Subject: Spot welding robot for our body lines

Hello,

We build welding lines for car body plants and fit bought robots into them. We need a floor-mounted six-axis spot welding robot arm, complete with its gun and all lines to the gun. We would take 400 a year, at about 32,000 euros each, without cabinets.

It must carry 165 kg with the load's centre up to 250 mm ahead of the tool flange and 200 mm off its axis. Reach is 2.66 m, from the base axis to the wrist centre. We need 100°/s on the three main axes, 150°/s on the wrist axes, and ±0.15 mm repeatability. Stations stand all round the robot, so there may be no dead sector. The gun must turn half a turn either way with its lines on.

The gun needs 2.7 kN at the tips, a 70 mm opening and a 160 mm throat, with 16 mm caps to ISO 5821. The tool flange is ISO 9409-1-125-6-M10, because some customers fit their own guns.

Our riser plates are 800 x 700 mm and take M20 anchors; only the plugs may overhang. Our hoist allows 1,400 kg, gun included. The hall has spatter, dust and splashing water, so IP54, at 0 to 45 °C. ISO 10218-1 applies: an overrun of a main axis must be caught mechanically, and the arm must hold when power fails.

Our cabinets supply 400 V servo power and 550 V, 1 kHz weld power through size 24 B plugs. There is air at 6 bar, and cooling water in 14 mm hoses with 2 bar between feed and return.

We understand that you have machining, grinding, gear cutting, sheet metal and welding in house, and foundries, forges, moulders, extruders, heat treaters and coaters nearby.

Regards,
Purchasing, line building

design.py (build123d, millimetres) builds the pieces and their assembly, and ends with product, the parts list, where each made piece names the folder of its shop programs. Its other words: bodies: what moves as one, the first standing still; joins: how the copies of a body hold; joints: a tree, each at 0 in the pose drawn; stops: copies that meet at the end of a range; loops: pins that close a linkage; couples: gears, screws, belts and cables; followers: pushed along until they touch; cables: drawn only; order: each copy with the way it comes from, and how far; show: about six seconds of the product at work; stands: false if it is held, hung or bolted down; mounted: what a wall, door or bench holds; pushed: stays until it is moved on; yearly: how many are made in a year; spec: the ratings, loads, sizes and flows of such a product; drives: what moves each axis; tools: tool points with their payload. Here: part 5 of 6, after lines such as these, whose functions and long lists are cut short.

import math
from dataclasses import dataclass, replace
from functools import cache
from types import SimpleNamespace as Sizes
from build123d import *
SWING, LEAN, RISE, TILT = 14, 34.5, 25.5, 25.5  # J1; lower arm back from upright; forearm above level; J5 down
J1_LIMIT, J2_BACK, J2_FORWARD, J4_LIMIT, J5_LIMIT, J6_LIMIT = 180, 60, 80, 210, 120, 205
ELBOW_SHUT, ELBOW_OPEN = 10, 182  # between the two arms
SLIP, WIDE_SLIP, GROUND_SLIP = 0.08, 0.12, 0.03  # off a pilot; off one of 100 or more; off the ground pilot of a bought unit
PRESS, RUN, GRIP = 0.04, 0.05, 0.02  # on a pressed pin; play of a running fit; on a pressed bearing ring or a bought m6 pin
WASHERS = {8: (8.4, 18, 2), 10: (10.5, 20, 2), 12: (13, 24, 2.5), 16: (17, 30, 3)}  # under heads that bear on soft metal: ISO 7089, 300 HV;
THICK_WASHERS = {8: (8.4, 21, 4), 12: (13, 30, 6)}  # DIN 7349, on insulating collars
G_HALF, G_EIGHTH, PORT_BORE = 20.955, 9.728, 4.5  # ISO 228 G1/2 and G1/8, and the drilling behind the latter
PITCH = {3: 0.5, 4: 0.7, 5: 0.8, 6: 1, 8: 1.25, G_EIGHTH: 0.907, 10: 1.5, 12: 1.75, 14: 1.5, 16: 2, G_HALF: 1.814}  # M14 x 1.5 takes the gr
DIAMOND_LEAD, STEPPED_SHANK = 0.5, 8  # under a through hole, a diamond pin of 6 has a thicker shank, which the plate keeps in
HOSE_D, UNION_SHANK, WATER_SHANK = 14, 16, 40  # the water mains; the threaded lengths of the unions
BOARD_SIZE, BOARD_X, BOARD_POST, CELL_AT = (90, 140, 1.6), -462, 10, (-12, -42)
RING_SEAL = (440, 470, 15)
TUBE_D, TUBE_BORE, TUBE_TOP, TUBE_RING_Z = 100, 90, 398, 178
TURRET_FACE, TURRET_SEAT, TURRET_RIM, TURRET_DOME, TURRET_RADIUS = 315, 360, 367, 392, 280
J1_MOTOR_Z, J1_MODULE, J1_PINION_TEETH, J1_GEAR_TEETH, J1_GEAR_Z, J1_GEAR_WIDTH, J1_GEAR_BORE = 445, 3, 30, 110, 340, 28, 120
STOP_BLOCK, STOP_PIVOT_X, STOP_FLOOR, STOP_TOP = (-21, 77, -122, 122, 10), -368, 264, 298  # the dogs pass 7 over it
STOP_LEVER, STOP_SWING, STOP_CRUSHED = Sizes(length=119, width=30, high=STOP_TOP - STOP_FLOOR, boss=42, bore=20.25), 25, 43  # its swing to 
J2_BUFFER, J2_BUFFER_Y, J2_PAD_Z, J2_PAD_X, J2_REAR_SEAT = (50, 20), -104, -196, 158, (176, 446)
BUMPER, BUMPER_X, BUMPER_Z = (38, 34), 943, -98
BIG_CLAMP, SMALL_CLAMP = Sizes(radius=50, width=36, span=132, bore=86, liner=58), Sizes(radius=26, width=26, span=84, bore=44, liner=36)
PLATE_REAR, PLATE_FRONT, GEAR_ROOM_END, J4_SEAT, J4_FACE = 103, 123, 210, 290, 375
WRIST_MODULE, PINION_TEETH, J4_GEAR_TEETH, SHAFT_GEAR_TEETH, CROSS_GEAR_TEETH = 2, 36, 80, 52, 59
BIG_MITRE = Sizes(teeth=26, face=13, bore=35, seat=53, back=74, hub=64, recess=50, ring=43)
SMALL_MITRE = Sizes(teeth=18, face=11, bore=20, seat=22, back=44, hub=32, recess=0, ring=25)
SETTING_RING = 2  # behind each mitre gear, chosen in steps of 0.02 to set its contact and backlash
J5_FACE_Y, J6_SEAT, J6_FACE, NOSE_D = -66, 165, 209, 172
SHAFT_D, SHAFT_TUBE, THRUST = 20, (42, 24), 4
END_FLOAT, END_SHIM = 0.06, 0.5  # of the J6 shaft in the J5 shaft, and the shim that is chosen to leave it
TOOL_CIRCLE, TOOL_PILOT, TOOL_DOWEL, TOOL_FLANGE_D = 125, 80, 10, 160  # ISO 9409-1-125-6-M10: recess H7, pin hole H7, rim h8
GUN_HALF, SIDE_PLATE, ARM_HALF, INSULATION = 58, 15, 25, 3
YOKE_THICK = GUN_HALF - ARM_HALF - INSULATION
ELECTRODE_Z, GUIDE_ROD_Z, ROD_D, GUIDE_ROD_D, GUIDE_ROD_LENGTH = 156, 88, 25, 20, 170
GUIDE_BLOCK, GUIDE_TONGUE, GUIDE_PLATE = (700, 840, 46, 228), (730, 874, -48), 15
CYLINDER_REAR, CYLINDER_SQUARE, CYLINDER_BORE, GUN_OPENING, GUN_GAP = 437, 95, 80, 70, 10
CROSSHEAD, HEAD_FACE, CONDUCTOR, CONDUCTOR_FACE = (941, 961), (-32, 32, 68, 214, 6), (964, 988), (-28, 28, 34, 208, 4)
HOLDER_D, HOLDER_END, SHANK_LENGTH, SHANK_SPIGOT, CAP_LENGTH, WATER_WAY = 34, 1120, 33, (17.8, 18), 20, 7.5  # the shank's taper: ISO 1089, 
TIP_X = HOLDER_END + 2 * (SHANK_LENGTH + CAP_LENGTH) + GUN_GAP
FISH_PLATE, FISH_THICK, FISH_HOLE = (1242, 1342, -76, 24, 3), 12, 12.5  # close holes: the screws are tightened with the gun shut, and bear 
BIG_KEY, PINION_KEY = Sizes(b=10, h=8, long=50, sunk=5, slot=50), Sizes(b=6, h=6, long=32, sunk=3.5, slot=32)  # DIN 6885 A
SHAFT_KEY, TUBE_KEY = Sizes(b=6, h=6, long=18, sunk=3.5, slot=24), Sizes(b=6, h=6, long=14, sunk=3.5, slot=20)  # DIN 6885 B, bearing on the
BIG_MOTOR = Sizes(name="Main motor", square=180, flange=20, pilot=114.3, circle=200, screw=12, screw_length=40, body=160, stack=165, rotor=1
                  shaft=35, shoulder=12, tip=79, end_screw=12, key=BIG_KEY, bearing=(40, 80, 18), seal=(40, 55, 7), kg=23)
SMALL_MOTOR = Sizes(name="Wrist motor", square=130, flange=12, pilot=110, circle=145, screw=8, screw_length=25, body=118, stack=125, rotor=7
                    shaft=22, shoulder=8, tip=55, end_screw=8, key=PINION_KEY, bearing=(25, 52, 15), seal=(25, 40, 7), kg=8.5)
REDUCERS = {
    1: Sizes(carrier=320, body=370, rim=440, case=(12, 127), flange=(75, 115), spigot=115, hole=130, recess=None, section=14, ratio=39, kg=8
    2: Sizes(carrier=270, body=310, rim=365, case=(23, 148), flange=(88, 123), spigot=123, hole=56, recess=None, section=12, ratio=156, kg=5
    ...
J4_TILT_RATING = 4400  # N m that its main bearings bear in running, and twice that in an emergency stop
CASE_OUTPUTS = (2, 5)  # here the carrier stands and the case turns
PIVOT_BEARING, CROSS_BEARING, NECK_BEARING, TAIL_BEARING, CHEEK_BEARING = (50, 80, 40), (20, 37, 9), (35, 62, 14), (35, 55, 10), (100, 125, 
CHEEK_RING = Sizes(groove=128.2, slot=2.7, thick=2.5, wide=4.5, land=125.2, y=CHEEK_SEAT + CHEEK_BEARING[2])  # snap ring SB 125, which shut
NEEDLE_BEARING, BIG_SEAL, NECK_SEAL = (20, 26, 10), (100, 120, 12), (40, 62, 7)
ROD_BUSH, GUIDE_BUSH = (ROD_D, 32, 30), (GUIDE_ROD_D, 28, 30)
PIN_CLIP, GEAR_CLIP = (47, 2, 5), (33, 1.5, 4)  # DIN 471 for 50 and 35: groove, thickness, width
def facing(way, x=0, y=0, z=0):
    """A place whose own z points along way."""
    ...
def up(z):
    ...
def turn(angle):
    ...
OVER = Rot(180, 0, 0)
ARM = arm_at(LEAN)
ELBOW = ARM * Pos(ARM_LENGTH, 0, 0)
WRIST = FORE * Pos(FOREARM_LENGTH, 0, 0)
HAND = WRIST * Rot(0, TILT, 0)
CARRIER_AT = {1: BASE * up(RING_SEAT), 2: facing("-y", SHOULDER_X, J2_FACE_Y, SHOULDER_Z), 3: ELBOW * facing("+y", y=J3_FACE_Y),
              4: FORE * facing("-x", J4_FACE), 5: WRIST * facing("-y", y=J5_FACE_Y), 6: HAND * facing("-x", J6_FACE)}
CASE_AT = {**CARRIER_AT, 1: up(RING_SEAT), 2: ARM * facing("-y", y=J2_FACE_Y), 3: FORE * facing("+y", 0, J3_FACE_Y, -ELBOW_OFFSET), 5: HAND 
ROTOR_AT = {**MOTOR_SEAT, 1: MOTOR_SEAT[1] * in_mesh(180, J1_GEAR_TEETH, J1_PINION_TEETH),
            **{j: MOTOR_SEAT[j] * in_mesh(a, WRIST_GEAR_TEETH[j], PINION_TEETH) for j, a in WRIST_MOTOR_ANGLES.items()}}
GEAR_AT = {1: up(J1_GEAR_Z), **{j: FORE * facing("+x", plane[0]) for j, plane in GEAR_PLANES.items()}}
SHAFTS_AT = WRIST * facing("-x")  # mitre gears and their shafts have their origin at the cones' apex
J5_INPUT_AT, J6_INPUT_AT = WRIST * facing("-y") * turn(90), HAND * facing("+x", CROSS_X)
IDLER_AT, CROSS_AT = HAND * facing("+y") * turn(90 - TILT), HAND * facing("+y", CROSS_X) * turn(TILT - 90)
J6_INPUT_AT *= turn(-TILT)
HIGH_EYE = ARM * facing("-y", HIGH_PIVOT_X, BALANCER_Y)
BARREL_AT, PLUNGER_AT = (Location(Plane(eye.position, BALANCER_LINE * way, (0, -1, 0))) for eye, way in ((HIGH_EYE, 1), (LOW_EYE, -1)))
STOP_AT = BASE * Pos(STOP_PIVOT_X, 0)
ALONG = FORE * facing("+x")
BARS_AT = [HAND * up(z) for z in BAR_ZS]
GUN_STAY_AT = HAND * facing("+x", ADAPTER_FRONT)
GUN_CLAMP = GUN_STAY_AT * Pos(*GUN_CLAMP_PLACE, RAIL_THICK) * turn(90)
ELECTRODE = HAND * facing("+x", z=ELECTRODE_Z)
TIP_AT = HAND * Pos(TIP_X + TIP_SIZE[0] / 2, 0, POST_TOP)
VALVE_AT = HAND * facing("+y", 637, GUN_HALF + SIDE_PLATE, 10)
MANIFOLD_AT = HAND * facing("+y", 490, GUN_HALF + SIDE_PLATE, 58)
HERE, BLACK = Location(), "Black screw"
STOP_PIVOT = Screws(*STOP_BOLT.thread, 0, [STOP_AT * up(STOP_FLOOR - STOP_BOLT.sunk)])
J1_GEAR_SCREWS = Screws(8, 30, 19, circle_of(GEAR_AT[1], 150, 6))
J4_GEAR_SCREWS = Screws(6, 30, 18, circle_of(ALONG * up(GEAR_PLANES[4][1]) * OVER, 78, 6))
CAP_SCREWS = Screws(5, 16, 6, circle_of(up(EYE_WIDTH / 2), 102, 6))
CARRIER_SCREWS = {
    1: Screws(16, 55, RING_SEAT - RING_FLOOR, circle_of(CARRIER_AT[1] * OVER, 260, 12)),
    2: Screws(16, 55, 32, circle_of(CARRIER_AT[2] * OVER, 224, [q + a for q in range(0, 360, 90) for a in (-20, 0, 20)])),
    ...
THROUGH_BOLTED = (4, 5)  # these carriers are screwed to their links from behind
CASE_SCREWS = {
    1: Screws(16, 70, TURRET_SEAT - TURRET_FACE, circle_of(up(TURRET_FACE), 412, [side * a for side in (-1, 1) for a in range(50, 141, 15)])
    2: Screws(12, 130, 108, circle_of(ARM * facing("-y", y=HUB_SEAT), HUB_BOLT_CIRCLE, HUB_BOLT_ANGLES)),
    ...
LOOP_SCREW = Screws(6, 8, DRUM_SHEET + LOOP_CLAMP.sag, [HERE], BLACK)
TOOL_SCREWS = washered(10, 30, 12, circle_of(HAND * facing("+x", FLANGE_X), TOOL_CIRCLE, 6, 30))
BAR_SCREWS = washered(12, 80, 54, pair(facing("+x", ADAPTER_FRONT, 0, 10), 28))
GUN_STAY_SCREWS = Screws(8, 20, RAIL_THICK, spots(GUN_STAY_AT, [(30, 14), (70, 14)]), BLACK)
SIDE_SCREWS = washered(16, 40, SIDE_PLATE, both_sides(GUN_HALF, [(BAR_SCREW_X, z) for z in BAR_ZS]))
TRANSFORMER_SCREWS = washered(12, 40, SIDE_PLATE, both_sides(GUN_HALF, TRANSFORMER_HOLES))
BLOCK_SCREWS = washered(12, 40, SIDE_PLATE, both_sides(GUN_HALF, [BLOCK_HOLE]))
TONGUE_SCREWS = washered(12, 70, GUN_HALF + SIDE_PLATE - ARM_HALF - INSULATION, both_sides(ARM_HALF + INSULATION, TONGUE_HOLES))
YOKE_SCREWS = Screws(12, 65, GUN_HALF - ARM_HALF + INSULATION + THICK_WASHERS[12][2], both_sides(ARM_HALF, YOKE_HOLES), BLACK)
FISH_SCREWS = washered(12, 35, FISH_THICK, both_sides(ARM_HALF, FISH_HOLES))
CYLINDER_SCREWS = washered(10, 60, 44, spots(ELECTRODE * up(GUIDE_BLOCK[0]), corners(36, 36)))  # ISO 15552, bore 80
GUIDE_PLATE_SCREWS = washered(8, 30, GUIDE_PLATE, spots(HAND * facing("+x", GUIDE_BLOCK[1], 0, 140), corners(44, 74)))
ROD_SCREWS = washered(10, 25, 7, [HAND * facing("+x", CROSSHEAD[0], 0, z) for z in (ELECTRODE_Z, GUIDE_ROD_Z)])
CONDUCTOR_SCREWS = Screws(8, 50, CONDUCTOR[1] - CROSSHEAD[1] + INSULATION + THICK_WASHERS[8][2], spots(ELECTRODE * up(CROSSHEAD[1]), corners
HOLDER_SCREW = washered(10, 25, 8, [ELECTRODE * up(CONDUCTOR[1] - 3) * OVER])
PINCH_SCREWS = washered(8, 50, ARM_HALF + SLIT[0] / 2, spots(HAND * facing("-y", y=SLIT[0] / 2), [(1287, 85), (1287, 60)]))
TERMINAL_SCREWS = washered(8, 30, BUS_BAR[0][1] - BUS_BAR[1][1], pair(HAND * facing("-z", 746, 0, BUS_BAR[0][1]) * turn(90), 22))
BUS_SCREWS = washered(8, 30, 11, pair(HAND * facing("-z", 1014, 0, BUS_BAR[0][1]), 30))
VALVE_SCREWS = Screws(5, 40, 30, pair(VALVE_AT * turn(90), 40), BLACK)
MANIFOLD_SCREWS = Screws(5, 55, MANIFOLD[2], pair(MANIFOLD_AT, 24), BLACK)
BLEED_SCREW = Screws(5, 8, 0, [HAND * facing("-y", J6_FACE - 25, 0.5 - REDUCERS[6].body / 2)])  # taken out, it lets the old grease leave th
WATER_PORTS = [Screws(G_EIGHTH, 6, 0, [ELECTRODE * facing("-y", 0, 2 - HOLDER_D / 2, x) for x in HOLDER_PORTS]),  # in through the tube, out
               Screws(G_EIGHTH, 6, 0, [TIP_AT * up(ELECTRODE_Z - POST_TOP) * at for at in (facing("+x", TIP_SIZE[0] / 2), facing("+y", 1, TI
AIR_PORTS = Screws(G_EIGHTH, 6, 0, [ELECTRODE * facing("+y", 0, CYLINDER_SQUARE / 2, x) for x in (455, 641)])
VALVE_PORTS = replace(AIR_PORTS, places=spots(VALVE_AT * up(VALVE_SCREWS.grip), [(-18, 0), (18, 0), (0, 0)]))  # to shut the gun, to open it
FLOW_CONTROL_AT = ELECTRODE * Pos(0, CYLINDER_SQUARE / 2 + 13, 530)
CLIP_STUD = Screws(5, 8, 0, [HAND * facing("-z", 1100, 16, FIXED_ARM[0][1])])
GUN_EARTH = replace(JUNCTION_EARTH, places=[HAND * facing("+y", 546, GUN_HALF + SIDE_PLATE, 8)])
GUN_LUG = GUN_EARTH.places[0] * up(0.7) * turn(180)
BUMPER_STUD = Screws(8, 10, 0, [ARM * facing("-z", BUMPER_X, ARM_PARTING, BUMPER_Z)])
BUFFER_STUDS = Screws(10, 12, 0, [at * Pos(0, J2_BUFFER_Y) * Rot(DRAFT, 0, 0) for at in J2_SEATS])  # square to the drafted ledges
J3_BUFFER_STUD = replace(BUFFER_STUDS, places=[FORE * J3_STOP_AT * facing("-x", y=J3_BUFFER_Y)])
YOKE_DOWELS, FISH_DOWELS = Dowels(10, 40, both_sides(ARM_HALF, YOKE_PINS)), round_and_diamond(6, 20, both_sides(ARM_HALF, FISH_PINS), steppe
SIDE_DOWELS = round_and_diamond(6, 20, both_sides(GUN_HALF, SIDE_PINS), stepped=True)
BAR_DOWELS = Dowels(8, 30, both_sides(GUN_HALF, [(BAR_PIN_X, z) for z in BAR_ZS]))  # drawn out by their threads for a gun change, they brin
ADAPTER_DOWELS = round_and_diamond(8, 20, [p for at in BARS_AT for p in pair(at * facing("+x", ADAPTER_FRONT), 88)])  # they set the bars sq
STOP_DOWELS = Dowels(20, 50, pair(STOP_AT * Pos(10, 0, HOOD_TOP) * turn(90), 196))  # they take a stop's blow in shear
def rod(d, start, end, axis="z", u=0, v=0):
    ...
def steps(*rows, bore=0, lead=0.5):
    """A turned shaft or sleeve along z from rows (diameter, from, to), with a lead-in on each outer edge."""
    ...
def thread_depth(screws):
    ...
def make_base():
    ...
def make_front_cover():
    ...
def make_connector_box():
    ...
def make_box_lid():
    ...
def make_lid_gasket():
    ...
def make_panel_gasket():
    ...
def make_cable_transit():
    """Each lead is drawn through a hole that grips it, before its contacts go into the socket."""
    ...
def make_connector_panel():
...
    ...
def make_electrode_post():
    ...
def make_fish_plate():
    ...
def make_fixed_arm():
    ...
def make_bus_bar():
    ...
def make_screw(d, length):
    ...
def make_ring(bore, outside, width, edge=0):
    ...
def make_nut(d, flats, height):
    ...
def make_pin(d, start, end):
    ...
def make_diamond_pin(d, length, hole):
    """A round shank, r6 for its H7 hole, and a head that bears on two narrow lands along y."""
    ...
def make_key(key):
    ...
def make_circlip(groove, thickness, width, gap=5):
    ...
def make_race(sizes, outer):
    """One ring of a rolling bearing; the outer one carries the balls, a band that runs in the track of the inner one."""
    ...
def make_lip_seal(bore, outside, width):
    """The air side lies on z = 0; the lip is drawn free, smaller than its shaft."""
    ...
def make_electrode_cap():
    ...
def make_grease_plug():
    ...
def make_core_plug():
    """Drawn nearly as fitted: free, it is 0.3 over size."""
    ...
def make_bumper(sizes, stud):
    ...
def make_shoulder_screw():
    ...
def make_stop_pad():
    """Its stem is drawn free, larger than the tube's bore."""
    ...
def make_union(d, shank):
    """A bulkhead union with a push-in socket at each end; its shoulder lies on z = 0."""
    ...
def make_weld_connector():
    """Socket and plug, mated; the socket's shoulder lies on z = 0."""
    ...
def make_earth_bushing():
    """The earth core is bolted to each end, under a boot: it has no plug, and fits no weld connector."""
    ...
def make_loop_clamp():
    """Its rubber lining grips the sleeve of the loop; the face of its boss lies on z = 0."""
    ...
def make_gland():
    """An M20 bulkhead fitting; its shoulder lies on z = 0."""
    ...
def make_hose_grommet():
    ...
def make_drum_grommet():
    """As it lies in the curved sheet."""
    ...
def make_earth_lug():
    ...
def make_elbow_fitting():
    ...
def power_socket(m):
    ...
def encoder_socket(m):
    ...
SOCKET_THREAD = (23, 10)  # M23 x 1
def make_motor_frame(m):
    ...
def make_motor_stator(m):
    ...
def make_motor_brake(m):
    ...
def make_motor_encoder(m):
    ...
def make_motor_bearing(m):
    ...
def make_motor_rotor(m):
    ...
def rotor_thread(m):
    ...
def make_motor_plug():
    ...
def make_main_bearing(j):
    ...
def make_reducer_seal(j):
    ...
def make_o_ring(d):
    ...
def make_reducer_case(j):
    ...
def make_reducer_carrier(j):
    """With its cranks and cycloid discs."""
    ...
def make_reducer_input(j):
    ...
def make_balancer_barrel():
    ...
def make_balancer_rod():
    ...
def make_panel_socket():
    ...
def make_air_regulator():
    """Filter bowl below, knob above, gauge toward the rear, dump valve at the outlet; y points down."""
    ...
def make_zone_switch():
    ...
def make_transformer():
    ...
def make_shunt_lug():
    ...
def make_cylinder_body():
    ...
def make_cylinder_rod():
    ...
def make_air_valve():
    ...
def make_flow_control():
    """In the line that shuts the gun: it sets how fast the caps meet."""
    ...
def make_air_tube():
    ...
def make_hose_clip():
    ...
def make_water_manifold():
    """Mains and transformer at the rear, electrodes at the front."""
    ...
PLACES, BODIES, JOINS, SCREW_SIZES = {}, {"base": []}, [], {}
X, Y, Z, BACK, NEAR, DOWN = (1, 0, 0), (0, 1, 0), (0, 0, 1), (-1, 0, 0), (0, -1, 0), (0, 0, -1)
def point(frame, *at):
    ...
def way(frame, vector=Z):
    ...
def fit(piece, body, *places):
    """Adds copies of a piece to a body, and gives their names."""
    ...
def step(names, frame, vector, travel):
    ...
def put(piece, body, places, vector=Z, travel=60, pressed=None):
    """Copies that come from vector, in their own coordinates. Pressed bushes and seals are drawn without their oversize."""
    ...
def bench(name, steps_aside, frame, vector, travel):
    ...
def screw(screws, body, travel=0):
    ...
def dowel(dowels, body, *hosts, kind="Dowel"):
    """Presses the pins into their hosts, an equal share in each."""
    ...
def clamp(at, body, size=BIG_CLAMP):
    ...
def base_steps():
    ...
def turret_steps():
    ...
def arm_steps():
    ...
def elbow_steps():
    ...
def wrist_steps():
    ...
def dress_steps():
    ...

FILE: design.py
def gun_steps():
    def sides(piece, inner, thickness):
        return put(piece, "flange", HAND * facing("-y", y=-inner)) + put(piece, "flange", HAND * facing("-y", y=inner + thickness), DOWN)

    def electrode(at, body, holder, tube):
        JOINS.append([f"{tube}-1", holder, "solder"])  # soft solder, from a ring laid in the seat
        inner, shank = put(tube, body, at, Z, 70), put("Electrode shank", body, at, Z, 60, holder)
        return inner + shank + put("Electrode cap", body, at * up(SHANK_LENGTH), Z, 9, shank[0]["put"][0])  # a self-holding taper

    def insulated(bush, body, screws, places):
        seats = [at * up(screws.grip - THICK_WASHERS[screws.d][2]) for at in places]
        return put(bush, body, [at * up(-INSULATION) for at in seats], Z, 36) + put(f"Thick washer M{screws.d}", body, seats, Z, 10)

    def fittings(ports, body, *angles):
        return [s for at, angle in zip(ports.places, angles) for s in put("Elbow fitting", body, at * turn(angle), Z, 10)]

    order = put("Dowel 10x28", "flange", HAND * facing("+x", J6_FACE + 2, TOOL_CIRCLE / 2), Z, 30, "Tool flange-1") + put("Gun adapter", "flange", HAND, X) + screw(TOOL_SCREWS, "flange")
    order += dowel(ADAPTER_DOWELS, "flange", "Gun adapter-1") + put("Gun stay", "flange", GUN_STAY_AT) + screw(GUN_STAY_SCREWS, "flange") + clamp(GUN_CLAMP, "flange", SMALL_CLAMP)
    order += put("Gun bar", "flange", BARS_AT, X) + screw(BAR_SCREWS.at(*BARS_AT), "flange")
    gun = put("Guide block", "flange", HAND)
    for piece, bush, z in (("Rod bush", ROD_BUSH, ELECTRODE_Z), ("Guide bush", GUIDE_BUSH, GUIDE_ROD_Z)):
        gun += put(piece, "flange", HAND * facing("+x", GUIDE_BLOCK[1] - bush[2], 0, z), Z, 40, "Guide block-1")
    gun += step(fit("Gun cylinder", "flange", ELECTRODE) + fit("Gun piston", "electrode", ELECTRODE), ELECTRODE, DOWN, 260) + screw(CYLINDER_SCREWS, "flange")
    gun += put("Guide plate", "flange", HAND * facing("+x", GUIDE_BLOCK[1]), Z, 120) + screw(GUIDE_PLATE_SCREWS, "flange") + fittings(AIR_PORTS, "flange", -90, 90)
    gun += put("Guide rod", "electrode", ROD_SCREWS.places[1], Z, 120) + put("Crosshead", "electrode", HAND, X) + screw(ROD_SCREWS, "electrode")
    head = put("Conductor", "electrode", HAND) + put("Electrode holder", "electrode", ELECTRODE) + screw(HOLDER_SCREW, "electrode")
    head += electrode(ELECTRODE * up(HOLDER_END), "electrode", "Electrode holder-1", "Long water tube")
    gun += put("Head insulator", "electrode", HAND * facing("+x", CROSSHEAD[1])) + bench("moving electrode", head, HAND, X, 40)
    gun += insulated("Conductor bush", "electrode", CONDUCTOR_SCREWS, CONDUCTOR_SCREWS.places) + screw(CONDUCTOR_SCREWS, "electrode")
    gun += fittings(WATER_PORTS[0], "electrode", 0, 0) + put("Shunt lug", "electrode", HAND * facing("+x", CONDUCTOR[1], 0, 56)) + screw(SHUNT_SCREWS[0], "electrode")
    arm = put("Transformer", "flange", HAND) + put("Shunt lug", "flange", HAND * facing("+x", 760, 0, -84)) + screw(SHUNT_SCREWS[1], "flange")
    arm += put("Bus bar", "flange", HAND, DOWN) + screw(TERMINAL_SCREWS, "flange") + put("Fixed arm", "flange", HAND) + screw(BUS_SCREWS, "flange")
    gun += bench("secondary", arm, HAND, DOWN, 120) + sides("Arm insulator", ARM_HALF, INSULATION) + sides("Yoke plate", ARM_HALF + INSULATION, YOKE_THICK)
    for half in (YOKE_SCREWS.places[:4], YOKE_SCREWS.places[4:]):
        gun += insulated("Arm bush", "flange", YOKE_SCREWS, half)
    gun += [s for k, at in enumerate(YOKE_DOWELS.places) for s in put("Dowel bush", "flange", at * up(INSULATION), Z, 36, f"Yoke plate-{k // 2 + 1}")]
    gun += dowel(YOKE_DOWELS, "flange", "Fixed arm-1") + screw(YOKE_SCREWS, "flange") + dowel(SIDE_DOWELS, "flange", "Yoke plate-1", "Yoke plate-2")
    gun += sides("Side plate", GUN_HALF, SIDE_PLATE) + screw(TONGUE_SCREWS, "flange") + screw(BLOCK_SCREWS, "flange") + screw(TRANSFORMER_SCREWS, "flange")
    post = put("Electrode post", "flange", HAND) + put("Tip block", "flange", TIP_AT) + screw(PINCH_SCREWS, "flange")
    post += electrode(ELECTRODE * up(TIP_X) * OVER, "flange", "Tip block-1", "Short water tube") + fittings(WATER_PORTS[1], "flange", -90, -90)
    JOINS.append(["Tip block-1", "Electrode post-1", "clamp"])
    gun += bench("fixed electrode", post, HAND, X, 150) + dowel(FISH_DOWELS, "flange", "Fixed arm-1") + sides("Fish plate", ARM_HALF, FISH_THICK) + screw(FISH_SCREWS, "flange")
    gun += put("Air valve", "flange", VALVE_AT) + screw(VALVE_SCREWS, "flange") + put("Water manifold", "flange", MANIFOLD_AT) + screw(MANIFOLD_SCREWS, "flange")
    gun += fittings(VALVE_PORTS, "flange", -90, -90, -90) + put("Hose clip", "flange", CLIP_STUD.places, Z, 12)
    gun += put("Toothed washer", "flange", GUN_EARTH.places, Z, 20) + put("Earth lug", "flange", GUN_LUG, Z, 20) + screw(GUN_EARTH, "flange")  # the teeth bite through the anodising
    order += bench("gun", gun, HAND, X, 150) + dowel(BAR_DOWELS, "flange", *["Gun bar-1", "Gun bar-2"] * 2, kind="Pull dowel") + screw(SIDE_SCREWS, "flange")
    JOINS.extend([grip, "Air tube-1", "clamp"] for grip in ("Elbow fitting-1", "Flow control-1"))
    return order + put("Air tube", "flange", FLOW_CONTROL_AT * up(-8), Z, 20) + put("Flow control", "flange", FLOW_CONTROL_AT, Z, 20)


ORDER = base_steps() + turret_steps() + arm_steps() + elbow_steps() + wrist_steps() + dress_steps() + gun_steps()


def copies(piece, shape):
    return [at * shape for at in PLACES[piece]]


if __name__ == "__main__":
    assembly = Compound(children=[
        *copies("Base", make_base()),  # Base
        *copies("Anchor stud", steps((20, -128, 0))),  # Anchor stud
        *copies("Anchor washer", make_ring(21, 37, 3)),  # Anchor washer
        *copies("Anchor nut", make_nut(20, 30, 18)),  # Anchor nut
        *copies("J1 ring", make_j1_ring()),  # J1 ring
        *copies("J1 reducer case", make_reducer_case(1)),  # J1 reducer case
        *copies("J1 reducer carrier", make_reducer_carrier(1)),  # J1 reducer carrier
        *copies("J1 main bearing", make_main_bearing(1)),  # J1 main bearing
        *copies("J1 reducer seal", make_reducer_seal(1)),  # J1 reducer seal
        *copies("J1 reducer input", make_reducer_input(1)),  # J1 reducer input
        *copies("J1 O-ring", make_o_ring(REDUCERS[1].body)),  # J1 O-ring
        *copies("J1 ring seal", make_lip_seal(*RING_SEAL)),  # J1 ring seal
        *copies("Cable tube", make_cable_tube()),  # Cable tube
        *copies("Tube O-ring", make_o_ring(TUBE_D)),  # Tube O-ring
        *copies("J1 gear", make_j1_gear()),  # J1 gear
        *copies("Grease plug", make_grease_plug()),  # Grease plug
        *copies("Zone switch", make_zone_switch()),  # Zone switch
        *copies("Connector box", make_connector_box()),  # Connector box
        *copies("Board spacer", make_ring(3.2, 7, BOARD_POST)),  # Board spacer
        *copies("Backup board", make_backup_board()),  # Backup board
        *copies("Earth lug", make_earth_lug()),  # Earth lug
        *copies("Toothed washer", make_ring(6.4, 11, 0.7)),  # Toothed washer
        *copies("Connector panel", make_connector_panel()),  # Connector panel
        *copies("Panel socket", make_panel_socket()),  # Panel socket
        *copies("Bulkhead union", make_union(20, UNION_SHANK)),  # Bulkhead union
        *copies("Gland nut", make_nut(20, 26, 5)),  # Gland nut
        *copies("Air regulator", make_air_regulator()),  # Air regulator
        *copies("Lid gasket", make_lid_gasket()),  # Lid gasket
        *copies("Box lid", make_box_lid()),  # Box lid
        *copies("Front cover", make_front_cover()),  # Front cover
        *copies("Turret", make_turret()),  # Turret
        *copies("Lip seal 100", make_lip_seal(*BIG_SEAL)),  # Lip seal 100
        *copies("Pivot pin", make_pivot_pin()),  # Pivot pin
        *copies("Main motor frame", make_motor_frame(BIG_MOTOR)),  # Main motor frame
        *copies("Main motor stator", make_motor_stator(BIG_MOTOR)),  # Main motor stator
        *copies("Main motor brake", make_motor_brake(BIG_MOTOR)),  # Main motor brake
        *copies("Main motor encoder", make_motor_encoder(BIG_MOTOR)),  # Main motor encoder
        *copies("Main motor bearing", make_motor_bearing(BIG_MOTOR)),  # Main motor bearing
        *copies("Main motor seal", make_lip_seal(*BIG_MOTOR.seal)),  # Main motor seal
        *copies("Main motor rotor", make_motor_rotor(BIG_MOTOR)),  # Main motor rotor
        *copies("Main motor key", make_key(BIG_KEY)),  # Main motor key
        *copies("J1 pinion", make_j1_pinion()),  # J1 pinion
        *copies("End washer M12", make_ring(13.5, 44, 4)),  # End washer M12
        *copies("Motor plug", make_motor_plug()),  # Motor plug
        *copies("Zone dog", make_zone_dog()),  # Zone dog
        *copies("Cable guide", make_cable_guide()),  # Cable guide
        *copies("Clamp liner", make_clamp_liner()),  # Clamp liner
        *copies("Sleeve band", make_sleeve_band()),  # Sleeve band
        *copies("Clamp stay", make_clamp_stay()),  # Clamp stay
        *copies("J2 reducer case", make_reducer_case(2)),  # J2 reducer case
        *copies("J2 reducer carrier", make_reducer_carrier(2)),  # J2 reducer carrier
        *copies("J2 main bearing", make_main_bearing(2)),  # J2 main bearing
        *copies("J2 reducer seal", make_reducer_seal(2)),  # J2 reducer seal
        *copies("J2 O-ring", make_o_ring(REDUCERS[2].body)),  # J2 O-ring
        *copies("J2 reducer input", make_reducer_input(2)),  # J2 reducer input
        *copies("Lower arm", make_lower_arm()),  # Lower arm
        *copies("Core plug", make_core_plug()),  # Core plug
        *copies("Bumper", make_bumper(BUMPER, BUMPER_STUD)),  # Bumper
        *copies("Balancer barrel", make_balancer_barrel()),  # Balancer barrel
        *copies("Balancer rod", make_balancer_rod()),  # Balancer rod
        *copies("Pivot bearing outer ring", make_race(PIVOT_BEARING, outer=True)),  # Pivot bearing outer ring
        *copies("Pivot bearing inner ring", make_race(PIVOT_BEARING, outer=False)),  # Pivot bearing inner ring
        *copies("Circlip 50", make_circlip(*PIN_CLIP)),  # Circlip 50
        *copies("Pivot cap", make_pivot_cap()),  # Pivot cap
        *copies("J3 reducer case", make_reducer_case(3)),  # J3 reducer case
        *copies("J3 reducer carrier", make_reducer_carrier(3)),  # J3 reducer carrier
        *copies("J3 main bearing", make_main_bearing(3)),  # J3 main bearing
        *copies("J3 reducer seal", make_reducer_seal(3)),  # J3 reducer seal
        *copies("J3 O-ring", make_o_ring(REDUCERS[3].body)),  # J3 O-ring
        *copies("Elbow housing", make_elbow_housing()),  # Elbow housing
        *copies("J3 reducer input", make_reducer_input(3)),  # J3 reducer input
        *copies("J4 reducer case", make_reducer_case(4)),  # J4 reducer case
        *copies("J4 reducer carrier", make_reducer_carrier(4)),  # J4 reducer carrier
        *copies("J4 main bearing", make_main_bearing(4)),  # J4 main bearing
        *copies("J4 reducer seal", make_reducer_seal(4)),  # J4 reducer seal
        *copies("J4 reducer input", make_reducer_input(4)),  # J4 reducer input
        *copies("J4 O-ring", make_o_ring(REDUCERS[4].body)),  # J4 O-ring
        *copies("J4 gear", make_j4_gear()),  # J4 gear
        *copies("Forearm", make_forearm()),  # Forearm
        *copies("Rear drum", make_rear_drum()),  # Rear drum
        *copies("Drum grommet", make_drum_grommet()),  # Drum grommet
        *copies("Drum wall", make_drum_wall()),  # Drum wall
        *copies("Front drum", make_front_drum()),  # Front drum
        *copies("Cable gland", make_gland()),  # Cable gland
        *copies("Hose grommet", make_hose_grommet()),  # Hose grommet
        *copies("Neck cartridge", make_neck_cartridge()),  # Neck cartridge
        *copies("Lip seal 40", make_lip_seal(*NECK_SEAL)),  # Lip seal 40
        *copies("J5 shaft", make_j5_shaft()),  # J5 shaft
        *copies("Neck bearing outer ring", make_race(NECK_BEARING, outer=True)),  # Neck bearing outer ring
        *copies("Neck bearing inner ring", make_race(NECK_BEARING, outer=False)),  # Neck bearing inner ring
        *copies("Gear key", make_key(SHAFT_KEY)),  # Gear key
        *copies("J5 mitre gear", make_j5_mitre_gear()),  # J5 mitre gear
        *copies("Circlip 35", make_circlip(*GEAR_CLIP)),  # Circlip 35
        *copies("Snap ring 125", make_circlip(CHEEK_RING.groove - 2 * CHEEK_RING.wide, CHEEK_RING.thick, CHEEK_RING.wide, 14)),  # Snap ring 125
        *copies("Needle bearing", make_ring(NEEDLE_BEARING[0] + RUN, NEEDLE_BEARING[1] + PRESS, NEEDLE_BEARING[2])),  # Needle bearing
        *copies("Thrust bearing", make_ring(SHAFT_D + 0.1, 35, THRUST)),  # Thrust bearing
        *copies("J6 shaft", make_j6_shaft()),  # J6 shaft
        *copies("J6 mitre gear", make_j6_mitre_gear()),  # J6 mitre gear
        *copies("End washer M8", make_ring(9, 28, 3)),  # End washer M8
        *copies("Wrist body", make_wrist_body()),  # Wrist body
        *copies("Tilt housing", make_tilt_housing()),  # Tilt housing
        *copies("Trunnion", make_trunnion()),  # Trunnion
        *copies("Cross shaft", make_cross_shaft()),  # Cross shaft
        *copies("Cross bearing outer ring", make_race(CROSS_BEARING, outer=True)),  # Cross bearing outer ring
        *copies("Cross bearing inner ring", make_race(CROSS_BEARING, outer=False)),  # Cross bearing inner ring
        *copies("Cheek bearing outer ring", make_race(CHEEK_BEARING, outer=True)),  # Cheek bearing outer ring
        *copies("Cheek bearing inner ring", make_race(CHEEK_BEARING, outer=False)),  # Cheek bearing inner ring
        *copies("J5 reducer case", make_reducer_case(5)),  # J5 reducer case
        *copies("J5 reducer carrier", make_reducer_carrier(5)),  # J5 reducer carrier
        *copies("J5 main bearing", make_main_bearing(5)),  # J5 main bearing
        *copies("J5 reducer seal", make_reducer_seal(5)),  # J5 reducer seal
        *copies("J5 reducer input", make_reducer_input(5)),  # J5 reducer input
        *copies("J5 O-ring", make_o_ring(REDUCERS[5].body)),  # J5 O-ring
        *copies("Wrist cover", make_wrist_cover()),  # Wrist cover
        *copies("Cross cartridge", make_cross_cartridge()),  # Cross cartridge
        *copies("Cross gear", make_cross_gear()),  # Cross gear
        *copies("Gear cover", make_gear_cover()),  # Gear cover
        *copies("J6 reducer case", make_reducer_case(6)),  # J6 reducer case
        *copies("J6 reducer carrier", make_reducer_carrier(6)),  # J6 reducer carrier
        *copies("J6 main bearing", make_main_bearing(6)),  # J6 main bearing
        *copies("J6 reducer seal", make_reducer_seal(6)),  # J6 reducer seal
        *copies("J6 reducer input", make_reducer_input(6)),  # J6 reducer input
        *copies("J6 O-ring", make_o_ring(REDUCERS[6].body)),  # J6 O-ring
        *copies("Tool flange", make_tool_flange()),  # Tool flange
        *copies("Tail bearing outer ring", make_race(TAIL_BEARING, outer=True)),  # Tail bearing outer ring
        *copies("Tail bearing inner ring", make_race(TAIL_BEARING, outer=False)),  # Tail bearing inner ring
        *copies("J5 gear", make_j5_gear()),  # J5 gear
        *copies("J6 gear", make_j6_gear()),  # J6 gear
        *copies("Motor plate", make_motor_plate()),  # Motor plate
        *copies("Wrist motor frame", make_motor_frame(SMALL_MOTOR)),  # Wrist motor frame
        *copies("Wrist motor stator", make_motor_stator(SMALL_MOTOR)),  # Wrist motor stator
        *copies("Wrist motor brake", make_motor_brake(SMALL_MOTOR)),  # Wrist motor brake
        *copies("Wrist motor encoder", make_motor_encoder(SMALL_MOTOR)),  # Wrist motor encoder
        *copies("Wrist motor bearing", make_motor_bearing(SMALL_MOTOR)),  # Wrist motor bearing
        *copies("Wrist motor seal", make_lip_seal(*SMALL_MOTOR.seal)),  # Wrist motor seal
        *copies("Wrist motor rotor", make_motor_rotor(SMALL_MOTOR)),  # Wrist motor rotor
        *copies("Wrist motor key", make_key(PINION_KEY)),  # Wrist motor key
        *copies("J4 pinion", make_j4_pinion()),  # J4 pinion
        *copies("J5 pinion", make_j5_pinion()),  # J5 pinion
        *copies("J6 pinion", make_j6_pinion()),  # J6 pinion
        *copies("Rail post", make_rail_post()),  # Rail post
        *copies("Dress rail", make_dress_rail()),  # Dress rail
        *copies("Harness band", make_harness_band()),  # Harness band
        *copies("Elbow bracket", make_elbow_bracket()),  # Elbow bracket
        *copies("Junction plate", make_junction_plate()),  # Junction plate
        *copies("Hose guard", make_hose_guard()),  # Hose guard
        *copies("Dowel 10x28", make_pin(TOOL_DOWEL, 0, 28)),  # Dowel 10x28
        *copies("Gun adapter", make_gun_adapter()),  # Gun adapter
        *copies("Gun bar", make_gun_bar()),  # Gun bar
        *copies("Guide block", make_guide_block()),  # Guide block
        *copies("Rod bush", make_ring(ROD_D + RUN, *ROD_BUSH[1:])),  # Rod bush
        *copies("Guide bush", make_ring(GUIDE_ROD_D + RUN, *GUIDE_BUSH[1:])),  # Guide bush
        *copies("Gun cylinder", make_cylinder_body()),  # Gun cylinder
        *copies("Gun piston", make_cylinder_rod()),  # Gun piston
        *copies("Guide plate", make_guide_plate()),  # Guide plate
        *copies("Elbow fitting", make_elbow_fitting()),  # Elbow fitting
        *copies("Guide rod", make_guide_rod()),  # Guide rod
        *copies("Crosshead", make_crosshead()),  # Crosshead
        *copies("Conductor", make_conductor()),  # Conductor
        *copies("Electrode holder", make_electrode_holder()),  # Electrode holder
        *copies("Long water tube", make_long_water_tube()),  # Long water tube
        *copies("Electrode shank", make_electrode_shank()),  # Electrode shank
        *copies("Electrode cap", make_electrode_cap()),  # Electrode cap
        *copies("Head insulator", make_head_insulator()),  # Head insulator
        *copies("Conductor bush", make_conductor_bush()),  # Conductor bush
        *copies("Shunt lug", make_shunt_lug()),  # Shunt lug
        *copies("Transformer", make_transformer()),  # Transformer
        *copies("Bus bar", make_bus_bar()),  # Bus bar
        *copies("Fixed arm", make_fixed_arm()),  # Fixed arm
        *copies("Arm insulator", make_arm_insulator()),  # Arm insulator
        *copies("Yoke plate", make_yoke_plate()),  # Yoke plate
        *copies("Arm bush", make_arm_bush()),  # Arm bush
        *copies("Washer M12", make_ring(*WASHERS[12])),  # Washer M12
        *copies("Side plate", make_side_plate()),  # Side plate
        *copies("Electrode post", make_electrode_post()),  # Electrode post
        *copies("Tip block", make_tip_block()),  # Tip block
        *copies("Short water tube", make_short_water_tube()),  # Short water tube
        *copies("Fish plate", make_fish_plate()),  # Fish plate
        *copies("Air valve", make_air_valve()),  # Air valve
        *copies("Water manifold", make_water_manifold()),  # Water manifold
        *copies("Dowel bush", make_dowel_bush()),  # Dowel bush
        *copies("Stop block", make_stop_block()),  # Stop block
        *copies("Stop lever", make_stop_lever()),  # Stop lever
        *copies("Shoulder screw", make_shoulder_screw()),  # Shoulder screw
        *copies("Panel gasket", make_panel_gasket()),  # Panel gasket
        *copies("Cable transit", make_cable_transit()),  # Cable transit
        *copies("Harness liner", make_harness_liner()),  # Harness liner
        *copies("Drum cover", make_drum_cover()),  # Drum cover
        *copies("Drum strap", make_drum_strap()),  # Drum strap
        *copies("Weld connector", make_weld_connector()),  # Weld connector
        *copies("Stop pin", make_stop_pin()),  # Stop pin
        *copies("Crush tube", make_crush_tube()),  # Crush tube
        *copies("Stop pad", make_stop_pad()),  # Stop pad
        *copies("Hardened dowel 20x50", make_pin(STOP_DOWELS.d + GRIP, 0, STOP_DOWELS.length)),  # Hardened dowel 20x50
        *copies("J2 buffer", make_bumper(J2_BUFFER, BUFFER_STUDS)),  # J2 buffer
        *copies("J3 buffer", make_bumper(J2_BUFFER, J3_BUFFER_STUD)),  # J3 buffer
        *copies("J3 stop block", make_j3_stop_block()),  # J3 stop block
        *copies("Water union", make_union(G_HALF, WATER_SHANK)),  # Water union
        *copies("Tube key", make_key(TUBE_KEY)),  # Tube key
        *copies("Setting ring 35", make_ring(BIG_MITRE.bore + 0.1, BIG_MITRE.ring, SETTING_RING)),  # Setting ring 35
        *copies("Setting ring 20", make_ring(SHAFT_D + 0.1, SMALL_MITRE.ring, SETTING_RING)),  # Setting ring 20
        *copies("Thrust ring", make_ring(SHAFT_D + 0.1, 35, SETTING_RING)),  # Thrust ring
        *copies("End shim", make_ring(SHAFT_D + 0.1, 35, END_SHIM)),  # End shim
        *copies("Washer M10", make_ring(*WASHERS[10])),  # Washer M10
        *copies("Washer M8", make_ring(*WASHERS[8])),  # Washer M8
        *copies("Washer M16", make_ring(*WASHERS[16])),  # Washer M16
        *copies("Gun stay", make_gun_stay()),  # Gun stay
        *copies("Loop clamp", make_loop_clamp()),  # Loop clamp
        *copies("Earth bushing", make_earth_bushing()),  # Earth bushing
        *copies("Flow control", make_flow_control()),  # Flow control
        *copies("Air tube", make_air_tube()),  # Air tube
        *copies("Hose clip", make_hose_clip()),  # Hose clip
        *copies("Thick washer M8", make_ring(*THICK_WASHERS[8])),  # Thick washer M8
        *copies("Thick washer M12", make_ring(*THICK_WASHERS[12])),  # Thick washer M12
        *copies("Diamond pin 6x12", make_diamond_pin(6, 12, 6)),  # Diamond pin 6x12
        *copies("Diamond pin 6x20", make_diamond_pin(6, 20, STEPPED_SHANK)),  # Diamond pin 6x20
        *copies("Diamond pin 8x20", make_diamond_pin(8, 20, 8)),  # Diamond pin 8x20
        *copies("Dowel 6x20", make_pin(6, 0, 20)),  # Dowel 6x20
        *copies("Dowel 8x20", make_pin(8, 0, 20)),  # Dowel 8x20
        *copies("Dowel 10x40", make_pin(10, 0, 40)),  # Dowel 10x40
        *copies("Pull dowel 8x30", make_pin(8 + GRIP, 0, 30) - rod(4.2, 18, 30)),  # Pull dowel 8x30
        *copies("Screw M10x110", make_screw(10, 110)),  # Screw M10x110
        *copies("Screw M10x65", make_screw(10, 65)),  # Screw M10x65
        *copies("Black screw M8x50", make_screw(8, 50)),  # Black screw M8x50
        *copies("Black screw M5x55", make_screw(5, 55)),  # Black screw M5x55
        *copies("Screw M16x55", make_screw(16, 55)),  # Screw M16x55
        *copies("Screw M6x16", make_screw(6, 16)),  # Screw M6x16
        *copies("Screw M8x30", make_screw(8, 30)),  # Screw M8x30
        *copies("Screw M12x50", make_screw(12, 50)),  # Screw M12x50
        *copies("Screw M8x25", make_screw(8, 25)),  # Screw M8x25
        *copies("Screw M3x16", make_screw(3, 16)),  # Screw M3x16
        *copies("Screw M6x10", make_screw(6, 10)),  # Screw M6x10
        *copies("Screw M4x10", make_screw(4, 10)),  # Screw M4x10
        *copies("Screw M6x12", make_screw(6, 12)),  # Screw M6x12
        *copies("Screw M4x8", make_screw(4, 8)),  # Screw M4x8
        *copies("Screw M5x12", make_screw(5, 12)),  # Screw M5x12
        *copies("Screw M16x70", make_screw(16, 70)),  # Screw M16x70
        *copies("Screw M12x35", make_screw(12, 35)),  # Screw M12x35
        *copies("Screw M12x40", make_screw(12, 40)),  # Screw M12x40
        *copies("Screw M10x20", make_screw(10, 20)),  # Screw M10x20
        *copies("Black screw M8x16", make_screw(8, 16)),  # Black screw M8x16
        *copies("Black screw M6x8", make_screw(6, 8)),  # Black screw M6x8
        *copies("Screw M12x130", make_screw(12, 130)),  # Screw M12x130
        *copies("Screw M5x16", make_screw(5, 16)),  # Screw M5x16
        *copies("Screw M12x55", make_screw(12, 55)),  # Screw M12x55
        *copies("Screw M12x140", make_screw(12, 140)),  # Screw M12x140
        *copies("Screw M6x30", make_screw(6, 30)),  # Screw M6x30
        *copies("Screw M10x40", make_screw(10, 40)),  # Screw M10x40
        *copies("Black screw M6x12", make_screw(6, 12)),  # Black screw M6x12
        *copies("Screw M8x20", make_screw(8, 20)),  # Screw M8x20
        *copies("Screw M5x20", make_screw(5, 20)),  # Screw M5x20
        *copies("Screw M5x35", make_screw(5, 35)),  # Screw M5x35

        *copies("Screw M6x25", make_screw(6, 25)),  # Screw M6x25
        *copies("Screw M8x55", make_screw(8, 55)),  # Screw M8x55
        *copies("Screw M10x50", make_screw(10, 50)),  # Screw M10x50
        *copies("Black screw M10x20", make_screw(10, 20)),  # Black screw M10x20
        *copies("Black screw M10x25", make_screw(10, 25)),  # Black screw M10x25
        *copies("Black screw M8x20", make_screw(8, 20)),  # Black screw M8x20
        *copies("Black screw M6x25", make_screw(6, 25)),  # Black screw M6x25
        *copies("Black screw M12x80", make_screw(12, 80)),  # Black screw M12x80
        *copies("Black screw M10x60", make_screw(10, 60)),  # Black screw M10x60
        *copies("Black screw M12x65", make_screw(12, 65)),  # Black screw M12x65
        *copies("Black screw M12x35", make_screw(12, 35)),  # Black screw M12x35
        *copies("Black screw M5x40", make_screw(5, 40)),  # Black screw M5x40
        *copies("Black screw M16x40", make_screw(16, 40)),  # Black screw M16x40
        *copies("Screw M16x45", make_screw(16, 45)),  # Screw M16x45
        *copies("Screw M5x8", make_screw(5, 8)),  # Screw M5x8
        *copies("Black screw M10x30", make_screw(10, 30)),  # Black screw M10x30
        *copies("Black screw M8x30", make_screw(8, 30)),  # Black screw M8x30
        *copies("Black screw M8x25", make_screw(8, 25)),  # Black screw M8x25
        *copies("Black screw M12x70", make_screw(12, 70)),  # Black screw M12x70
        *copies("Black screw M12x40", make_screw(12, 40)),  # Black screw M12x40
    ])

# ---------------------------------------------------------------- pieces
CREAM, BLACK_PAINT, ALUMINIUM, GEAR_STEEL = "#e9e4d6 paint", "#141414 paint", "aluminium 6061-T6", "case-hardening steel 16MnCr5"
MADE = [
    ("cast iron", CREAM, ["Base", "J1 ring"]),
    ("ductile iron", CREAM, ["Turret", "Lower arm"]),
    ("aluminium A356", CREAM, ["Connector box", "Elbow housing", "Forearm", "Wrist body", "Tilt housing"]),  # the four links are heat treated to T6
    (ALUMINIUM, CREAM, ["Motor plate", "Wrist cover", "Gear cover", "Pivot cap"]),
    ("steel DC01", CREAM, ["Front cover", "Box lid"]),
    ("mild steel S235", CREAM, ["Connector panel", "Crush tube"]),
    ("steel DC01", BLACK_PAINT, ["Rear drum", "Drum cover", "Front drum", "Drum wall"]),
    ("mild steel S235", BLACK_PAINT, ["Cable guide", "Clamp stay", "Dress rail", "Elbow bracket", "Hose guard", "Gun stay", "Junction plate", "Drum strap"]),
    ("stainless steel 304", "stainless steel", ["Sleeve band", "Harness band"]),
    ("rubber EPDM", "black rubber", ["Clamp liner", "Harness liner", "Lid gasket", "Panel gasket", "Cable transit"]),
    ("steel C45", CREAM, ["Stop block"]),
    ("steel C45", "blackened steel", ["Zone dog", "J3 stop block", "Rail post", "Cable tube", "Neck cartridge", "Trunnion", "Cross cartridge"]),
    ("alloy steel 42CrMo4", "blackened steel", ["Pivot pin", "J5 shaft", "Cross shaft", "Tool flange", "Stop lever"]),
    ("alloy steel 42CrMo4", CREAM, ["Stop pin"]),
    ("hardened shaft steel", "chrome", ["J6 shaft", "Guide rod"]),
    (GEAR_STEEL, "steel", ["J1 gear", "J1 pinion", "J4 gear", "J5 gear", "J6 gear", "J4 pinion", "J5 pinion", "J6 pinion", "Cross gear", "J5 mitre gear", "J6 mitre gear"]),
    (ALUMINIUM, BLACK_PAINT, ["Gun adapter", "Gun bar"]),
    (ALUMINIUM, "aluminium", ["Side plate", "Yoke plate", "Guide block", "Guide plate", "Crosshead"]),
    ("copper", "copper", ["Conductor", "Electrode holder", "Electrode shank", "Tip block", "Bus bar"]),
    ("copper", "copper", ["Long water tube", "Short water tube"]),
    ("brass C360", "brass", ["Fixed arm", "Electrode post", "Fish plate"]),
    ("FR4", "green plastic", ["Backup board"]),
    ("phenolic laminate", "black plastic", ["Arm insulator", "Head insulator", "Arm bush", "Conductor bush", "Dowel bush"]),
]


def threads(frame, *sets):
    """The tapped holes of a bought unit, in its own coordinates."""
    return [{"male": False, "d": s.d, "pitch": PITCH[s.d], "from": point(frame.inverse() * at), "to": point(frame.inverse() * at, 0, 0, -thread_depth(s))} for s in sets for at in s.places]


def thread(d, pitch, start, end, male=True, at=HERE):
    return [{"male": male, "d": d, "pitch": pitch, "from": point(at, 0, 0, start), "to": point(at, 0, 0, end)}]


def bought(name, material, finish, grams, tapped=None):
    return {"bought": name, "material": material, "finish": finish, "grams": round(grams, 1), **({"threads": tapped} if tapped else {})}


def motor_pieces(m, name):
    sockets = [t for at in (power_socket(m), encoder_socket(m)) for t in thread(SOCKET_THREAD[0], 1, 0, SOCKET_THREAD[1], at=at)]
    parts = [("frame", "aluminium", BLACK_PAINT, 220, sockets), ("stator", "copper", "copper", 380, None), ("rotor", "steel", "steel", 220, threads(HERE, rotor_thread(m))),
             ("brake", "steel", "zinc steel", 120, None), ("encoder", "PBT", "green plastic", 10, None), ("bearing", "bearing steel", "ground steel", 25, None),
             ("seal", "rubber FKM", "black rubber", 1, None)]
    return {f"{m.name} {part}": bought(name, material, finish, share * m.kg, tapped) for part, material, finish, share, tapped in parts}


def reducer_pieces(j):
    r = REDUCERS[j]
    name = f"two-stage cycloidal reducer {r.rated} N m, ratio {r.ratio}, with angular-contact main bearings" + f" for a tilting moment of {J4_TILT_RATING} N m" * (j == 4)
    geared = {1: threads(CASE_AT[1], J1_GEAR_SCREWS), 4: threads(CASE_AT[4], J4_GEAR_SCREWS), 6: threads(HERE, CROSS_SHAFT_SCREWS[0])}
    return {f"J{j} reducer case": bought(name, "steel", CREAM, 300 * r.kg, threads(CASE_AT[j], *[CASE_SCREWS[j]] * (j < 4), *[BLEED_SCREW] * (j == 6))),
            f"J{j} reducer carrier": bought(name, "steel", "steel", 580 * r.kg, threads(CARRIER_AT[j], CARRIER_SCREWS[j]) if j not in THROUGH_BOLTED else None),
            f"J{j} reducer input": bought(name, "steel", "ground steel", 55 * r.kg, geared.get(j)),
            f"J{j} main bearing": bought(name, "bearing steel", "ground steel", 30 * r.kg),
            f"J{j} reducer seal": bought(name, "rubber FKM", "black rubber", 3 * r.kg),
            f"J{j} O-ring": bought(name, "rubber NBR", "black rubber", r.body / 80)}


def bearing_pieces(piece, name, grams):
    return {f"{piece} {ring} ring": bought(name, "bearing steel", "ground steel", grams * share) for ring, share in (("outer", 0.65), ("inner", 0.35))}


PIECES = {
    **{name: {"folder": name.lower().replace(" ", "_"), "material": material, "finish": finish} for material, finish, names in MADE for name in names},
    **{name: {"bought": f"ISO4762 M{s.d}x{s.length}", "finish": "blackened steel" if s.kind == BLACK else "zinc steel"} for name, s in SCREW_SIZES.items()},
    **motor_pieces(BIG_MOTOR, "AC servo motor 400 V 5.5 kW, 35 N m at 1500 rpm, 3000 rpm at most, with 24 V brake 72 N m, oil seal, thermal protector and absolute encoder"),
    **motor_pieces(SMALL_MOTOR, "AC servo motor 400 V 1.8 kW, 11.5 N m at 1500 rpm, 3000 rpm at most, with 24 V brake 20 N m, oil seal, thermal protector and absolute encoder"),
    **{name: piece for j in REDUCERS for name, piece in reducer_pieces(j).items()},
    **bearing_pieces("Pivot bearing", "sealed double-row roller bearing NNF 5010, 50 x 80 x 40", 760),
    **bearing_pieces("Cross bearing", "ball bearing 6904, 20 x 37 x 9", 38),
    **bearing_pieces("Neck bearing", "ball bearing 6007, 35 x 62 x 14", 150),
    **bearing_pieces("Tail bearing", "ball bearing 6907-2RS, 35 x 55 x 10", 75),
    **bearing_pieces("Cheek bearing", "thin section bearing 100 x 125 x 13, radial, clearance C4, 18.3 kN", 310),
    "Needle bearing": bought("drawn cup needle bearing HK2010, 20 x 26 x 10", "bearing steel", "steel", 12),
    "Thrust bearing": bought("needle thrust bearing AXK2035 with two AS washers, 20 x 35 x 4", "bearing steel", "steel", 15),
    "Rod bush": bought("sintered bronze bush 25 x 32 x 30", "sintered bronze", "bronze", 62),
    "Guide bush": bought("sintered bronze bush 20 x 28 x 30", "sintered bronze", "bronze", 60),
    "J1 ring seal": bought("rotary shaft seal 440 x 470 x 15, type A, nbr", "rubber NBR", "black rubber", 420),
    "Lip seal 100": bought("rotary shaft seal 100 x 120 x 12, type A, nbr", "rubber NBR", "black rubber", 80),
    "Lip seal 40": bought("rotary shaft seal 40 x 62 x 7, type A, nbr", "rubber NBR", "black rubber", 25),
    "Main motor key": bought("parallel key DIN6885 A 10 x 8 x 50", "steel C45", "steel", 30),
    "Wrist motor key": bought("parallel key DIN6885 A 6 x 6 x 32", "steel C45", "steel", 9),
    "Gear key": bought("parallel key DIN6885 B 6 x 6 x 18", "steel C45", "steel", 5),
    "Tube key": bought("parallel key DIN6885 B 6 x 6 x 14", "steel C45", "steel", 4),
    "Setting ring 35": bought("ground shim ring 35 x 43 x 2, graded", "spring steel", "ground steel", 8),
    "Setting ring 20": bought("ground shim ring 20 x 25 x 2, graded", "spring steel", "ground steel", 3),
    "Thrust ring": bought("ground shim ring 20 x 35 x 2, graded", "spring steel", "ground steel", 10),
    "End shim": bought("shim ring 20 x 35 x 0.5, graded", "spring steel", "steel", 2.5),
    "Circlip 50": {**bought("shaft circlip DIN 471 50 x 2", "spring steel", "blackened steel", 10), "flexible": True},
    "Circlip 35": {**bought("shaft circlip DIN 471 35 x 1.5", "spring steel", "blackened steel", 4), "flexible": True},
    "Snap ring 125": {**bought("bore circlip, snap ring SB 125 x 2.5", "spring steel", "blackened steel", 33), "flexible": True},
    "End washer M8": bought("washer DIN440 9 x 28 x 3", "steel", "zinc steel", 13),
    "End washer M12": bought("washer DIN440 13.5 x 44 x 4", "steel", "zinc steel", 43),
    **{f"Washer M{d}": {"bought": f"ISO7089 M{d}", "finish": "zinc steel"} for d in (10, 12, 16)},
    "Washer M8": bought("conical washer DIN6796 8.4 x 18 x 2", "spring steel", "blackened steel", 3.1),
    **{f"Thick washer M{d}": bought("washer DIN7349 {} x {} x {}".format(*THICK_WASHERS[d]), "steel", "blackened steel", grams) for d, grams in ((8, 9), (12, 27))},
    "Hose grommet": bought("rubber grommet 44 x 52 for 3 mm sheet", "rubber EPDM", "black rubber", 9),
    "Drum grommet": bought("rubber grommet 56 x 64 for 2 mm sheet", "rubber EPDM", "black rubber", 10),
    **{f"Dowel {size}": {"bought": f"ISO2338 {size}"} for size in ("6x20", "8x20", "10x28", "10x40")},
    **{f"Diamond pin {d}x{length}": bought(f"hardened diamond locating pin {d} x {length}, shank {hole} ground r6, head {d - SLIP:g}", "steel", "ground steel", grams)
       for d, length, hole, grams in ((6, 12, 6, 2.1), (6, 20, STEPPED_SHANK, 5.2), (8, 20, 8, 6.2))},
    "Pull dowel 8x30": bought("dowel pin with extracting thread ISO8735 8 x 30", "steel", "ground steel", 10),
    "Hardened dowel 20x50": bought("hardened dowel pin DIN6325 20 x 50", "steel", "ground steel", 122),
    "Stop pad": bought("polyurethane stem bumper 35 x 6, 95 Shore A, for a bore of 21", "rubber", "#ddd5bd plastic", 10),
    "Shoulder screw": bought("shoulder screw ISO7379 20 x 30, M16", "steel", "blackened steel", 180, thread(STOP_PIVOT.d, PITCH[STOP_PIVOT.d], 0, -STOP_PIVOT.length)),
    "Anchor stud": {"bought": "ROD M20x128"},  # a resin anchor that goes on 170 into the floor
    "Anchor washer": {"bought": "ISO7089 M20"},
    "Anchor nut": {"bought": "ISO4032 M20"},
    "Earth lug": bought("angled ring terminal M6, 16 mm2", "copper", "tinned copper", 4),
    "Toothed washer": bought("toothed lock washer DIN6797 6.4 x 11 x 0.7", "spring steel", "zinc steel", 0.3),
    "Tube O-ring": bought("O-ring 96 x 2, nbr", "rubber NBR", "black rubber", 1.2),
    "Board spacer": bought("nylon spacer 3.2 x 7 x 10", "PA6", "white plastic", 0.4),
    "Grease plug": bought("screw plug DIN908 M14x1.5", "steel", "zinc steel", 16, thread(14, 1.5, 0, -12)),
    "Core plug": bought("cup plug DIN443 70", "steel", CREAM, 60),
    "Bumper": bought("polyurethane bumper 38 x 34 with M8 stud", "rubber", "black rubber", 55, thread(8, 1.25, 0, -BUMPER_STUD.length)),
    **{f"J{j} buffer": bought("polyurethane buffer 50 x 20, 95 Shore A, with M10 stud", "rubber", finish, 90, thread(10, PITCH[10], 0, -BUFFER_STUDS.length))
       for j, finish in ((2, "#ddd5bd plastic"), (3, "black rubber"))},
    "Weld connector": bought("keyed single-pole bulkhead connector M20x1.5, 1000 V 150 A", "PA6", "black plastic", 70, thread(20, 1.5, 0, -UNION_SHANK)),
    "Earth bushing": bought("earth feed-through M20x1.5, bolted terminals for 25 mm2 under boots", "brass", "black plastic", 120, thread(20, 1.5, 0, -UNION_SHANK)),
    "Loop clamp": bought("rubber-lined pipe clamp 40-43 with M6 boss", "steel", "zinc steel", 60, threads(HERE, LOOP_SCREW)),
    "Water union": bought("bulkhead union G1/2, push-in for 14 mm hose at both ends", "brass", "nickel", 170, thread(G_HALF, PITCH[G_HALF], 0, -WATER_SHANK)),
    "Water manifold": bought("twin water manifold, push-in, each side 2 x 14 mm and 2 x 8 mm", "aluminium", "aluminium", 220),
    "Cable gland": bought("cable gland M20x1.5", "PA6", "black plastic", 16, thread(20, 1.5, 0, -12)),
    "Bulkhead union": bought("bulkhead union M20x1.5, push-in at both ends, with reducers for the air hose", "brass", "nickel", 120, thread(20, 1.5, 0, -UNION_SHANK)),
    "Gland nut": bought("lock nut M20x1.5", "brass", "nickel", 12, thread(20, 1.5, 0, 5, male=False)),
    "Elbow fitting": bought("push-in elbow G1/8 with sealing ring, 8 mm tube, swivelling", "PBT", "black plastic", 16, thread(G_EIGHTH, PITCH[G_EIGHTH], 0, -AIR_PORTS.length)),
    "Motor plug": bought("keyed circular plug M23, 630 V 30 A", "zinc", BLACK_PAINT, 90, thread(SOCKET_THREAD[0], 1, 0, SOCKET_THREAD[1], male=False)),
    "Panel socket": bought("heavy-duty connector size 24 B, keyed bulkhead housing with signal, 40 A or 200 A modules, 690 V", "aluminium", "grey paint", 320),
    "Air regulator": bought("air filter regulator G1/4 with gauge, bracket and lockable 3/2 dump valve 24 V 2 W, venting when off", "aluminium", BLACK_PAINT, 650),
    "Zone switch": bought("inductive zone switch 24 V, range 10, foot mounted", "aluminium", CREAM, 450),
    "Balancer barrel": bought("nitrogen gas balancer 30 kN, stroke 260", "steel", CREAM, 21000, threads(HERE, CAP_SCREWS)),
    "Balancer rod": bought("nitrogen gas balancer 30 kN, stroke 260", "steel", CREAM, 12000, threads(HERE, CAP_SCREWS)),
    "Transformer": bought("medium-frequency welding transformer 80 kVA, 550 V, water cooled, with rectifier and thermostat", "copper", "#2a55b0 paint", 24000,
                          threads(HAND, TRANSFORMER_SCREWS, TERMINAL_SCREWS, SHUNT_SCREWS[1])),
    "Gun cylinder": bought("tie-rod air cylinder 80 x 100, 3016 N at 6 bar, with two reed switches", "aluminium", "aluminium", 3200, threads(ELECTRODE, CYLINDER_SCREWS, AIR_PORTS)),
    "Gun piston": bought("tie-rod air cylinder 80 x 100, 3016 N at 6 bar, with two reed switches", "steel", "chrome", 1700, threads(ELECTRODE, ROD_SCREWS)[:1]),
    "Air valve": bought("5/3 solenoid valve G1/8, 24 V 2 W, both ports vented when off, with silencers", "aluminium", "aluminium", 300, threads(VALVE_AT, VALVE_PORTS)),
    "Flow control": bought("in-line one-way flow control, push-in for 8 mm tube", "PBT", "black plastic", 22),
    "Air tube": bought("polyurethane air tube 8 x 6, 60 long", "polyurethane rubber", "#1f6fe0 plastic", 2),
    "Hose clip": bought("stand-off clip for 8 mm tube, with M5 stud", "PA6", "black plastic", 5, thread(CLIP_STUD.d, PITCH[CLIP_STUD.d], 0, -CLIP_STUD.length)),
    "Shunt lug": bought("pressed end of braided shunt 400 mm2", "copper", "copper", 80),
    "Electrode cap": bought("electrode cap ISO 5821 F1-16-20, chromium copper", "copper", "copper", 22),
}


# ---------------------------------------------------------------- motion
def hinge(name, on, moves, frame, axis=Z, limits=None):
    return {"name": name, "type": "hinge", "on": on, "moves": moves, "at": point(frame), "axis": way(frame, axis), **({"range": limits} if limits else {})}


def couple(follows, drive, ratio, follower, driver, unit=False):
    return {"follows": follows, "drive": drive, "ratio": ratio, "between": [follower, driver], **({"unit": True} if unit else {})}


ELBOW_ANGLE = 90 - LEAN + RISE
JOINTS = [
    hinge("J1", "base", "turret", up(TURRET_FACE - 50), Z, [-J1_LIMIT - SWING, J1_LIMIT - SWING]),
    hinge("J2", "turret", "lower arm", ARM, Y, [LEAN - J2_BACK, LEAN + J2_FORWARD]),
    hinge("J3", "lower arm", "elbow", ELBOW * Pos(0, -120, 0), NEAR, [ELBOW_SHUT - ELBOW_ANGLE, ELBOW_OPEN - ELBOW_ANGLE]),
    hinge("J4", "elbow", "forearm", ALONG * up(J4_FACE - 50), Z, [-J4_LIMIT, J4_LIMIT]),
    hinge("J5", "forearm", "wrist", WRIST, NEAR, [TILT - J5_LIMIT, TILT + J5_LIMIT]),
    hinge("J6", "wrist", "flange", HAND * Pos(J6_FACE - 25, 0, 0), X, [-J6_LIMIT, J6_LIMIT]),
    {"name": "gun", "type": "slide", "on": "flange", "moves": "electrode", "at": point(ELECTRODE, 0, 0, GUIDE_BLOCK[1]), "axis": way(ELECTRODE), "range": [-GUN_OPENING, GUN_GAP]},
    hinge("J1 stop", "base", "stop lever", STOP_AT * up(STOP_FLOOR + STOP_LEVER.high / 4), Z, [-STOP_SWING, STOP_SWING]),
    hinge("balancer pivot", "lower arm", "balancer barrel", HIGH_EYE),
    {"name": "balancer stroke", "type": "slide", "on": "balancer barrel", "moves": "balancer rod", "at": point(BARREL_AT, 600, 0, 0), "axis": way(BARREL_AT, X)},
    *(hinge(f"J{j} rotor", "turret" if j < 3 else "elbow", f"J{j} rotor", at) for j, at in ROTOR_AT.items()),
    hinge("J1 input", "turret", "J1 input", GEAR_AT[1]),
    hinge("J4 input", "elbow", "J4 input", GEAR_AT[4]),
    hinge("J5 input", "forearm", "J5 input", J5_INPUT_AT),
    hinge("J5 shaft", "forearm", "J5 shaft", SHAFTS_AT),
    hinge("J6 input", "wrist", "J6 input", J6_INPUT_AT),
    hinge("J6 cross shaft", "wrist", "J6 cross shaft", CROSS_AT),
    hinge("J6 idler", "forearm", "J6 idler", IDLER_AT),
    hinge("J6 shaft", "forearm", "J6 shaft", SHAFTS_AT),
]
# Each ratio holds while the other wrist axes stand. The J5 train also turns with J4, and the J6 train with J4 and J5
COUPLES = [
    *(couple(f"J{j} {'rotor' if j in (2, 3) else 'input'}", f"J{j}", sign * r.ratio, f"J{j} reducer input-1", f"J{j} reducer {'case' if j in CASE_OUTPUTS else 'carrier'}-1", True)
      for (j, r), sign in zip(REDUCERS.items(), (-1, 1, -1, 1, -1, 1))),
    couple("J1 rotor", "J1 input", J1_GEAR_TEETH / J1_PINION_TEETH, "J1 pinion-1", "J1 gear-1"),
    couple("J4 rotor", "J4 input", -J4_GEAR_TEETH / PINION_TEETH, "J4 pinion-1", "J4 gear-1"),
    couple("J5 shaft", "J5 input", -1, "J5 mitre gear-1", "J5 mitre gear-2"),
    couple("J5 rotor", "J5 shaft", SHAFT_GEAR_TEETH / PINION_TEETH, "J5 pinion-1", "J5 gear-1"),
    couple("J6 cross shaft", "J6 input", -1, "J6 mitre gear-3", "J6 mitre gear-4"),
    couple("J6 idler", "J6 cross shaft", -1, "Cross gear-1", "Cross gear-2"),
    couple("J6 shaft", "J6 idler", -1, "J6 mitre gear-1", "J6 mitre gear-2"),
    couple("J6 rotor", "J6 shaft", SHAFT_GEAR_TEETH / PINION_TEETH, "J6 pinion-1", "J6 gear-1"),
]
